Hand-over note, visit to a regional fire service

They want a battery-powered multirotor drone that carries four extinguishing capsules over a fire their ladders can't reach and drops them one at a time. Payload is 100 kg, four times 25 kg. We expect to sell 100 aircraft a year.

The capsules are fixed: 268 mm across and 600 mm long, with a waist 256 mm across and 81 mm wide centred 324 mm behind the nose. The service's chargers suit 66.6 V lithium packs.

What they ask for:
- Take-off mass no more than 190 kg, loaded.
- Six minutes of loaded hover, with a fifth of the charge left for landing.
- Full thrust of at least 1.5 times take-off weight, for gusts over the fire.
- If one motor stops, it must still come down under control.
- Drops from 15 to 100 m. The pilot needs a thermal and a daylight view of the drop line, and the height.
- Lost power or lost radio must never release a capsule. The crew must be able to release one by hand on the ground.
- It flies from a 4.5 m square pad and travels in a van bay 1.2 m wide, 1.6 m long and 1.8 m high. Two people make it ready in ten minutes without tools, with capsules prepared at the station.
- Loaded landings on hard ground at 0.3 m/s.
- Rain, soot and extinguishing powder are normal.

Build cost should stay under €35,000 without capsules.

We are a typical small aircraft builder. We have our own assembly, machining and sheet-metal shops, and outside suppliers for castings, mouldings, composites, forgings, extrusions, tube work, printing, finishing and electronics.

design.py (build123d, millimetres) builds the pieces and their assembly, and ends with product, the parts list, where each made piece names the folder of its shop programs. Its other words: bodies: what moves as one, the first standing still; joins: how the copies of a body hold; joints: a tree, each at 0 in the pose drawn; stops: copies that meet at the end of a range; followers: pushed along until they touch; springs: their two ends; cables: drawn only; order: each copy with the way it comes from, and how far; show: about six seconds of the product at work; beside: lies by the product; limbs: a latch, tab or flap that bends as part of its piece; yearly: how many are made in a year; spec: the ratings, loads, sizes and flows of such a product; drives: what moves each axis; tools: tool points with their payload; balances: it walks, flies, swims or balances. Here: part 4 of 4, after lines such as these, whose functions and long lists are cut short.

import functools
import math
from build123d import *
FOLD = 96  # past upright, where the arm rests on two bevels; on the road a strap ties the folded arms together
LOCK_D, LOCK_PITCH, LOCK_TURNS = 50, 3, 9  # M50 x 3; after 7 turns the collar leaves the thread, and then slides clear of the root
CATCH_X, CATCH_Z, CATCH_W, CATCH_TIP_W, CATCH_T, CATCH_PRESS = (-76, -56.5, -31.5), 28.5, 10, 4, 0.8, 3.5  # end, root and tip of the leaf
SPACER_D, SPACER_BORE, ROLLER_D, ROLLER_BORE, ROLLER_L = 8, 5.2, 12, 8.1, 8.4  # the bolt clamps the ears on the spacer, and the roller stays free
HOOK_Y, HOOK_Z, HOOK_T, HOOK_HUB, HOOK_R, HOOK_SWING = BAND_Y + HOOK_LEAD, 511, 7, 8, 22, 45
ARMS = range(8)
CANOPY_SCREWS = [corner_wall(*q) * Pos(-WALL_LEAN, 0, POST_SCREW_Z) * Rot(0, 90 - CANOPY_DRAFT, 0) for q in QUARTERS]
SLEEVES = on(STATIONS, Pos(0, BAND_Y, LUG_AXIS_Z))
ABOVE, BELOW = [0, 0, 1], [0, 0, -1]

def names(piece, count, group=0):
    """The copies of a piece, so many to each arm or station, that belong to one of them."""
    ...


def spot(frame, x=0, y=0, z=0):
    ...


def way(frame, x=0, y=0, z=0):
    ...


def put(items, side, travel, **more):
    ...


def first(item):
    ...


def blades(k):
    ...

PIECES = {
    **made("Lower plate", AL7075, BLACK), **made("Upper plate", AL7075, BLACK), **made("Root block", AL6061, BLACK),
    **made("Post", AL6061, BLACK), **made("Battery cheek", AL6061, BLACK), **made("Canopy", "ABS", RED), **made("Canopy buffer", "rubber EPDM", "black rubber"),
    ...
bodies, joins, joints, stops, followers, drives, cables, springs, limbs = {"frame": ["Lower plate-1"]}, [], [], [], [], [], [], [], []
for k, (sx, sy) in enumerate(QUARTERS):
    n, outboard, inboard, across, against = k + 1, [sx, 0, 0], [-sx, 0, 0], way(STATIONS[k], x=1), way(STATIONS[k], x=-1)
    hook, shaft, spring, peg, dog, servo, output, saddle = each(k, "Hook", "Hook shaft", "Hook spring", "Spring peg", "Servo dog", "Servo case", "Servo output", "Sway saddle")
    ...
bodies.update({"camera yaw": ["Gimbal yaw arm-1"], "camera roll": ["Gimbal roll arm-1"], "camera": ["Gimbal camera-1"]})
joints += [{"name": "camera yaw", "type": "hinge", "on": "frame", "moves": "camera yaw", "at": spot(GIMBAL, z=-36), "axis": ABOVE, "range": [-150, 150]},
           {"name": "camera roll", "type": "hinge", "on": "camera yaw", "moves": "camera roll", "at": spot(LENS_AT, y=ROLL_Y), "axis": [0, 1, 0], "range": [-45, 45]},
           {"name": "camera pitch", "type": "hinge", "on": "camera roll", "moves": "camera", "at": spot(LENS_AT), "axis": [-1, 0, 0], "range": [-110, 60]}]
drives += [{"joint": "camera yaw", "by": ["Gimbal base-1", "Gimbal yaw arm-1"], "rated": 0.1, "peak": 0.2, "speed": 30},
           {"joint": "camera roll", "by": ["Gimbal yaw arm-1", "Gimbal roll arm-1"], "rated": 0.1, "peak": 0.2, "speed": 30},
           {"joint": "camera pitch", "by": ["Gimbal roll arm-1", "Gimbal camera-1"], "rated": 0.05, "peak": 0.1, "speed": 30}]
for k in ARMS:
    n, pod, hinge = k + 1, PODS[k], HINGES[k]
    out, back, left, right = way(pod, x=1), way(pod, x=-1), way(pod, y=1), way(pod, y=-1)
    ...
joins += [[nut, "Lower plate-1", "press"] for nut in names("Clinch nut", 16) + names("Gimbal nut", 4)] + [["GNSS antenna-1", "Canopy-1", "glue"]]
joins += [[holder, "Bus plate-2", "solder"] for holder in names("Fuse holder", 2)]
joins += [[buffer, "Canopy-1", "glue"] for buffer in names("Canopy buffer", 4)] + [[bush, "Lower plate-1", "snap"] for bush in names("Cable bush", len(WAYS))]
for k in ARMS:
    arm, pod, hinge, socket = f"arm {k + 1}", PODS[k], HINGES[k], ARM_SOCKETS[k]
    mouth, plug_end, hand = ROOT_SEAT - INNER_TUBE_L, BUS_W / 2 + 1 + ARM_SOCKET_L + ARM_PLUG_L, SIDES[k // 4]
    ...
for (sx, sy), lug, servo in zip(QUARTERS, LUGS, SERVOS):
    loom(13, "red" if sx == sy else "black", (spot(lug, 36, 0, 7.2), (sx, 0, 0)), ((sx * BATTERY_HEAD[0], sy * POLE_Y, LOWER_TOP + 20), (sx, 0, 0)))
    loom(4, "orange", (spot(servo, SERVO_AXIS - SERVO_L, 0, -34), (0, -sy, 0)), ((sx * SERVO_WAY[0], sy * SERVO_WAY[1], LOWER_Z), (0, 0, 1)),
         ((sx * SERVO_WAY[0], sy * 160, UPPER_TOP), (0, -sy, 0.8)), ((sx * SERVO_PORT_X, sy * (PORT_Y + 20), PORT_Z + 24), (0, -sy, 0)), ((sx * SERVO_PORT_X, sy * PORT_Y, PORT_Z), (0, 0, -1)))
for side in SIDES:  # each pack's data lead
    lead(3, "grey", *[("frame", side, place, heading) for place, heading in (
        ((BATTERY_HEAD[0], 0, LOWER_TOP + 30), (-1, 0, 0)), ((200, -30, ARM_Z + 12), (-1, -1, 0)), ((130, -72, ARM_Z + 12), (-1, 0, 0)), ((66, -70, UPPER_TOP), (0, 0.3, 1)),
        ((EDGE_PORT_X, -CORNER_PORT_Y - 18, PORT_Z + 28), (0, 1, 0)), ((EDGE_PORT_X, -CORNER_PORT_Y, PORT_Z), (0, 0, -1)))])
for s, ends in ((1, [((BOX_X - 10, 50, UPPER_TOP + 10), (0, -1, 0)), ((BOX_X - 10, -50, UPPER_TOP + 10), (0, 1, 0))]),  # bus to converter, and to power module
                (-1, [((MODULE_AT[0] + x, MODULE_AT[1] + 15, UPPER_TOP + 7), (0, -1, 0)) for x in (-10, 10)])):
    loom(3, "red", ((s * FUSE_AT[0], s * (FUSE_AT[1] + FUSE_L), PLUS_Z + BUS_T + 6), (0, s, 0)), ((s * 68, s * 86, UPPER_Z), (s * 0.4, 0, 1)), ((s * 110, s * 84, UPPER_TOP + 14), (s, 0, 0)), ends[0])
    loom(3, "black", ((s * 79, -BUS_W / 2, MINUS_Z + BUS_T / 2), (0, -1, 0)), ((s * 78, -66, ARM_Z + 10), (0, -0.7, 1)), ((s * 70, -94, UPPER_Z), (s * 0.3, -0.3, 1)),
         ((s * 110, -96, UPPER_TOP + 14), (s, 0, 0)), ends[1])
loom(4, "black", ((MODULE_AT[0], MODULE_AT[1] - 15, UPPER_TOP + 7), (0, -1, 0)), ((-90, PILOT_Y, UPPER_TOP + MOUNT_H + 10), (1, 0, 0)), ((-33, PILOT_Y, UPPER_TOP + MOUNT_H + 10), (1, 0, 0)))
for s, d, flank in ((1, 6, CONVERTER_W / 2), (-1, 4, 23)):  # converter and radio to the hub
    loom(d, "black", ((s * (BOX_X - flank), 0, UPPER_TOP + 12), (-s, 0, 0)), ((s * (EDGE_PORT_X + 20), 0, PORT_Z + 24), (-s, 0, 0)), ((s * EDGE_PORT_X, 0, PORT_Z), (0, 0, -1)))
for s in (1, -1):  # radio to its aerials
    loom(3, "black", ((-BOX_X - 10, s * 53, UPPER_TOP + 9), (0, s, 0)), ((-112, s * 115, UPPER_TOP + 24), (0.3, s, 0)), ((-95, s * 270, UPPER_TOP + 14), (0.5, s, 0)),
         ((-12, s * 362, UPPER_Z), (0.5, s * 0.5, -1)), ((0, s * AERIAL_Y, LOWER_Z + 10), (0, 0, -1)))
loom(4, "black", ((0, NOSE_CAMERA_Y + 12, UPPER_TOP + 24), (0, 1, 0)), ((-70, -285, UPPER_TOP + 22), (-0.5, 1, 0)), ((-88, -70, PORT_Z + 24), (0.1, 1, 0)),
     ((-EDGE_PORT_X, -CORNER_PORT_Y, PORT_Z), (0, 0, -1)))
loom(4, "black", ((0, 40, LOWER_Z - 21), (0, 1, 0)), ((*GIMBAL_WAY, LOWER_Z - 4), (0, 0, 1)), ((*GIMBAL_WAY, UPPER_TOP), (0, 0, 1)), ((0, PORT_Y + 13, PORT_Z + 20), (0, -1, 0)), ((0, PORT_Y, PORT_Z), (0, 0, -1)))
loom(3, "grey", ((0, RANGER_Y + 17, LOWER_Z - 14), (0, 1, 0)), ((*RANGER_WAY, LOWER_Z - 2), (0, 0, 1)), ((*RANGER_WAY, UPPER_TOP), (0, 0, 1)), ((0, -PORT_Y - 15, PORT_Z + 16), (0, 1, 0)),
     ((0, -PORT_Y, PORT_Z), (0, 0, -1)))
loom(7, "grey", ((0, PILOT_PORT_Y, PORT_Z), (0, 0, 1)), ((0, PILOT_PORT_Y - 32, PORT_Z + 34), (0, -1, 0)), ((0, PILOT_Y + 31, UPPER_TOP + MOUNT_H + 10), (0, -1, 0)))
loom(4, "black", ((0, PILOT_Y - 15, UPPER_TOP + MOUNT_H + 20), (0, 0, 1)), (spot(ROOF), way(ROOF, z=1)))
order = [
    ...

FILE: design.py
    {"group": "canopy", "steps": [first("Canopy-1"), *(put(f"Canopy buffer-{k + 1}", way(screw, z=-1), 20) for k, screw in enumerate(CANOPY_SCREWS)), put("GNSS antenna-1", ABOVE, 20)]},
    put("@canopy", ABOVE, 260), *(put(f"Canopy screw-{k + 1}", way(screw, z=1), 25) for k, screw in enumerate(CANOPY_SCREWS)),
    *(step for k in ARMS for step in (put(f"Blade hub-{k + 1}", ABOVE, 15), put(names("Hub screw", 4, k), ABOVE, 20), put(names("Blade sleeve", 2, k), ABOVE, 10),
                                      put(names("Friction ring", 4, k)[::2], ABOVE, 20), put(names("Blade washer", 4, k)[::2], ABOVE, 20), put(blades(k), ABOVE, 30),
                                      put(names("Friction ring", 4, k)[1::2], ABOVE, 10), put(names("Blade washer", 4, k)[1::2], ABOVE, 10),
                                      put(f"Blade link-{k + 1}", ABOVE, 10), put(names("Blade bolt", 2, k), ABOVE, 40))),
    put(names("Battery", 2), ABOVE, 290), put(["Battery lock screw-1", "Battery lock screw-4"], [0, -1, 0], 20), put(["Battery lock screw-2", "Battery lock screw-3"], [0, 1, 0], 20),
    *(put(f"@capsule {k + 1}", BELOW, 60) for k in range(4)),  # the lug pushes the hook aside by its ramp, and the spring shuts it
    put(["Remote case-1", "Remote screen-1", *names("Remote stick", 2), *names("Remote key", 3), *names("Remote aerial", 2)], ABOVE, 50), put("Pilot camera-1", ABOVE, 80),
]


def spin(turns):
    return {f"rotor {k + 1}": 360 * turns for k in ARMS}


STOW = {**{f"lock {k + 1}": 360 * LOCK_TURNS for k in ARMS}, **{f"blade {k + 1}{blade}": s * (-80 if k % 2 else 80) for k in ARMS for blade, s in (("a", 1), ("b", -1))}}
product = {
    "name": "Eight-rotor fire-fighting drone, 100 kg payload", "yearly": 100, "balances": True,
    "pieces": PIECES, "bodies": bodies, "joins": joins, "joints": joints, "stops": stops, "followers": followers, "drives": drives, "springs": springs, "limbs": limbs, "order": order,
    "beside": ["Remote case-1", "Remote screen-1", *names("Remote stick", 2), *names("Remote key", 3), *names("Remote aerial", 2), "Pilot camera-1"],
    # A capsule overhangs its hook, which so bears 405 N while the pads push down with 155 N.
    # The servo works against 2.2 N m of friction, spring and lead while the roller turns, and 5 N m if it has seized.
    "tools": [{"on": f"Hook-{k + 1}", "at": spot(lug, z=-ROLLER_D / 2), "payload_kg": 25} for k, lug in enumerate(SLEEVES)],
    # 66.6 V, 460 A in hover: two packs in parallel, touch-proof sockets, 50 mm2 leads, insulated bus plates. A pack is dead until its button switches it on.
    #   Rotors 1-8: two plugs, two 16 mm2 leads (175 A peak), 200 A controller, three phase pins. The controller also feeds its lamp.
    #   Converter and power module: two leads each from the bus plates, the live ones through 10 A fuses.
    # 12 V, 25 A: converter to the hub's J1. Behind a fuse each: gimbal camera on J14, radio on J16, nose camera on J18, rangefinder on J15, and the 5 V converter U1.
    #   Hook servos 1-4 on J10-J13, 5 A each at stall: a fuse and a switch each (Q1-Q4), off until the flight controller arms them.
    # 5 V: the flight controller takes the better of two supplies, the hub's U1 by J17 and the power module. It feeds the GNSS antenna.
    # Signals: a PWM line of its own to each controller on J2-J9; CAN to gimbal, rangefinder and packs (J19, J20) only.
    # The remote's stop command comes in by the radio: it stops the rotors, cuts the servo rail and opens the packs' switches. A controller that loses its pulses stops.
    "cables": cables,
    "show": [{"move": {**spin(1), "camera pitch": -40, "camera yaw": 60}, "seconds": 1.2},
             {"move": {**spin(3), "camera pitch": -90, "camera yaw": 0, "camera roll": 30}, "seconds": 1, "steady": True},
             {"move": {**spin(5), "release 1": HOOK_SWING, "release 3": HOOK_SWING, "camera roll": 0}, "seconds": 1, "steady": True},
             {"move": {**spin(7), "release 2": HOOK_SWING, "release 4": HOOK_SWING, "camera pitch": 0, **{f"catch {k + 1}": CATCH_PRESS for k in ARMS}}, "seconds": 1, "steady": True},
             {"move": STOW, "seconds": 1},
             {"move": {f"{joint} {k + 1}": angle for k in ARMS for joint, angle in (("catch", 0), ("fold", FOLD))}, "seconds": 1.3}],
    "spec": {"grams": 190000, "volts": 66.6,
             "loads": [{"on": "Blade hub-1", "newtons": 470, "way": ABOVE}, {"on": "Capsule-1", "newtons": 490, "way": BELOW}]},  # full thrust in a gust, and a capsule at 2 g
}
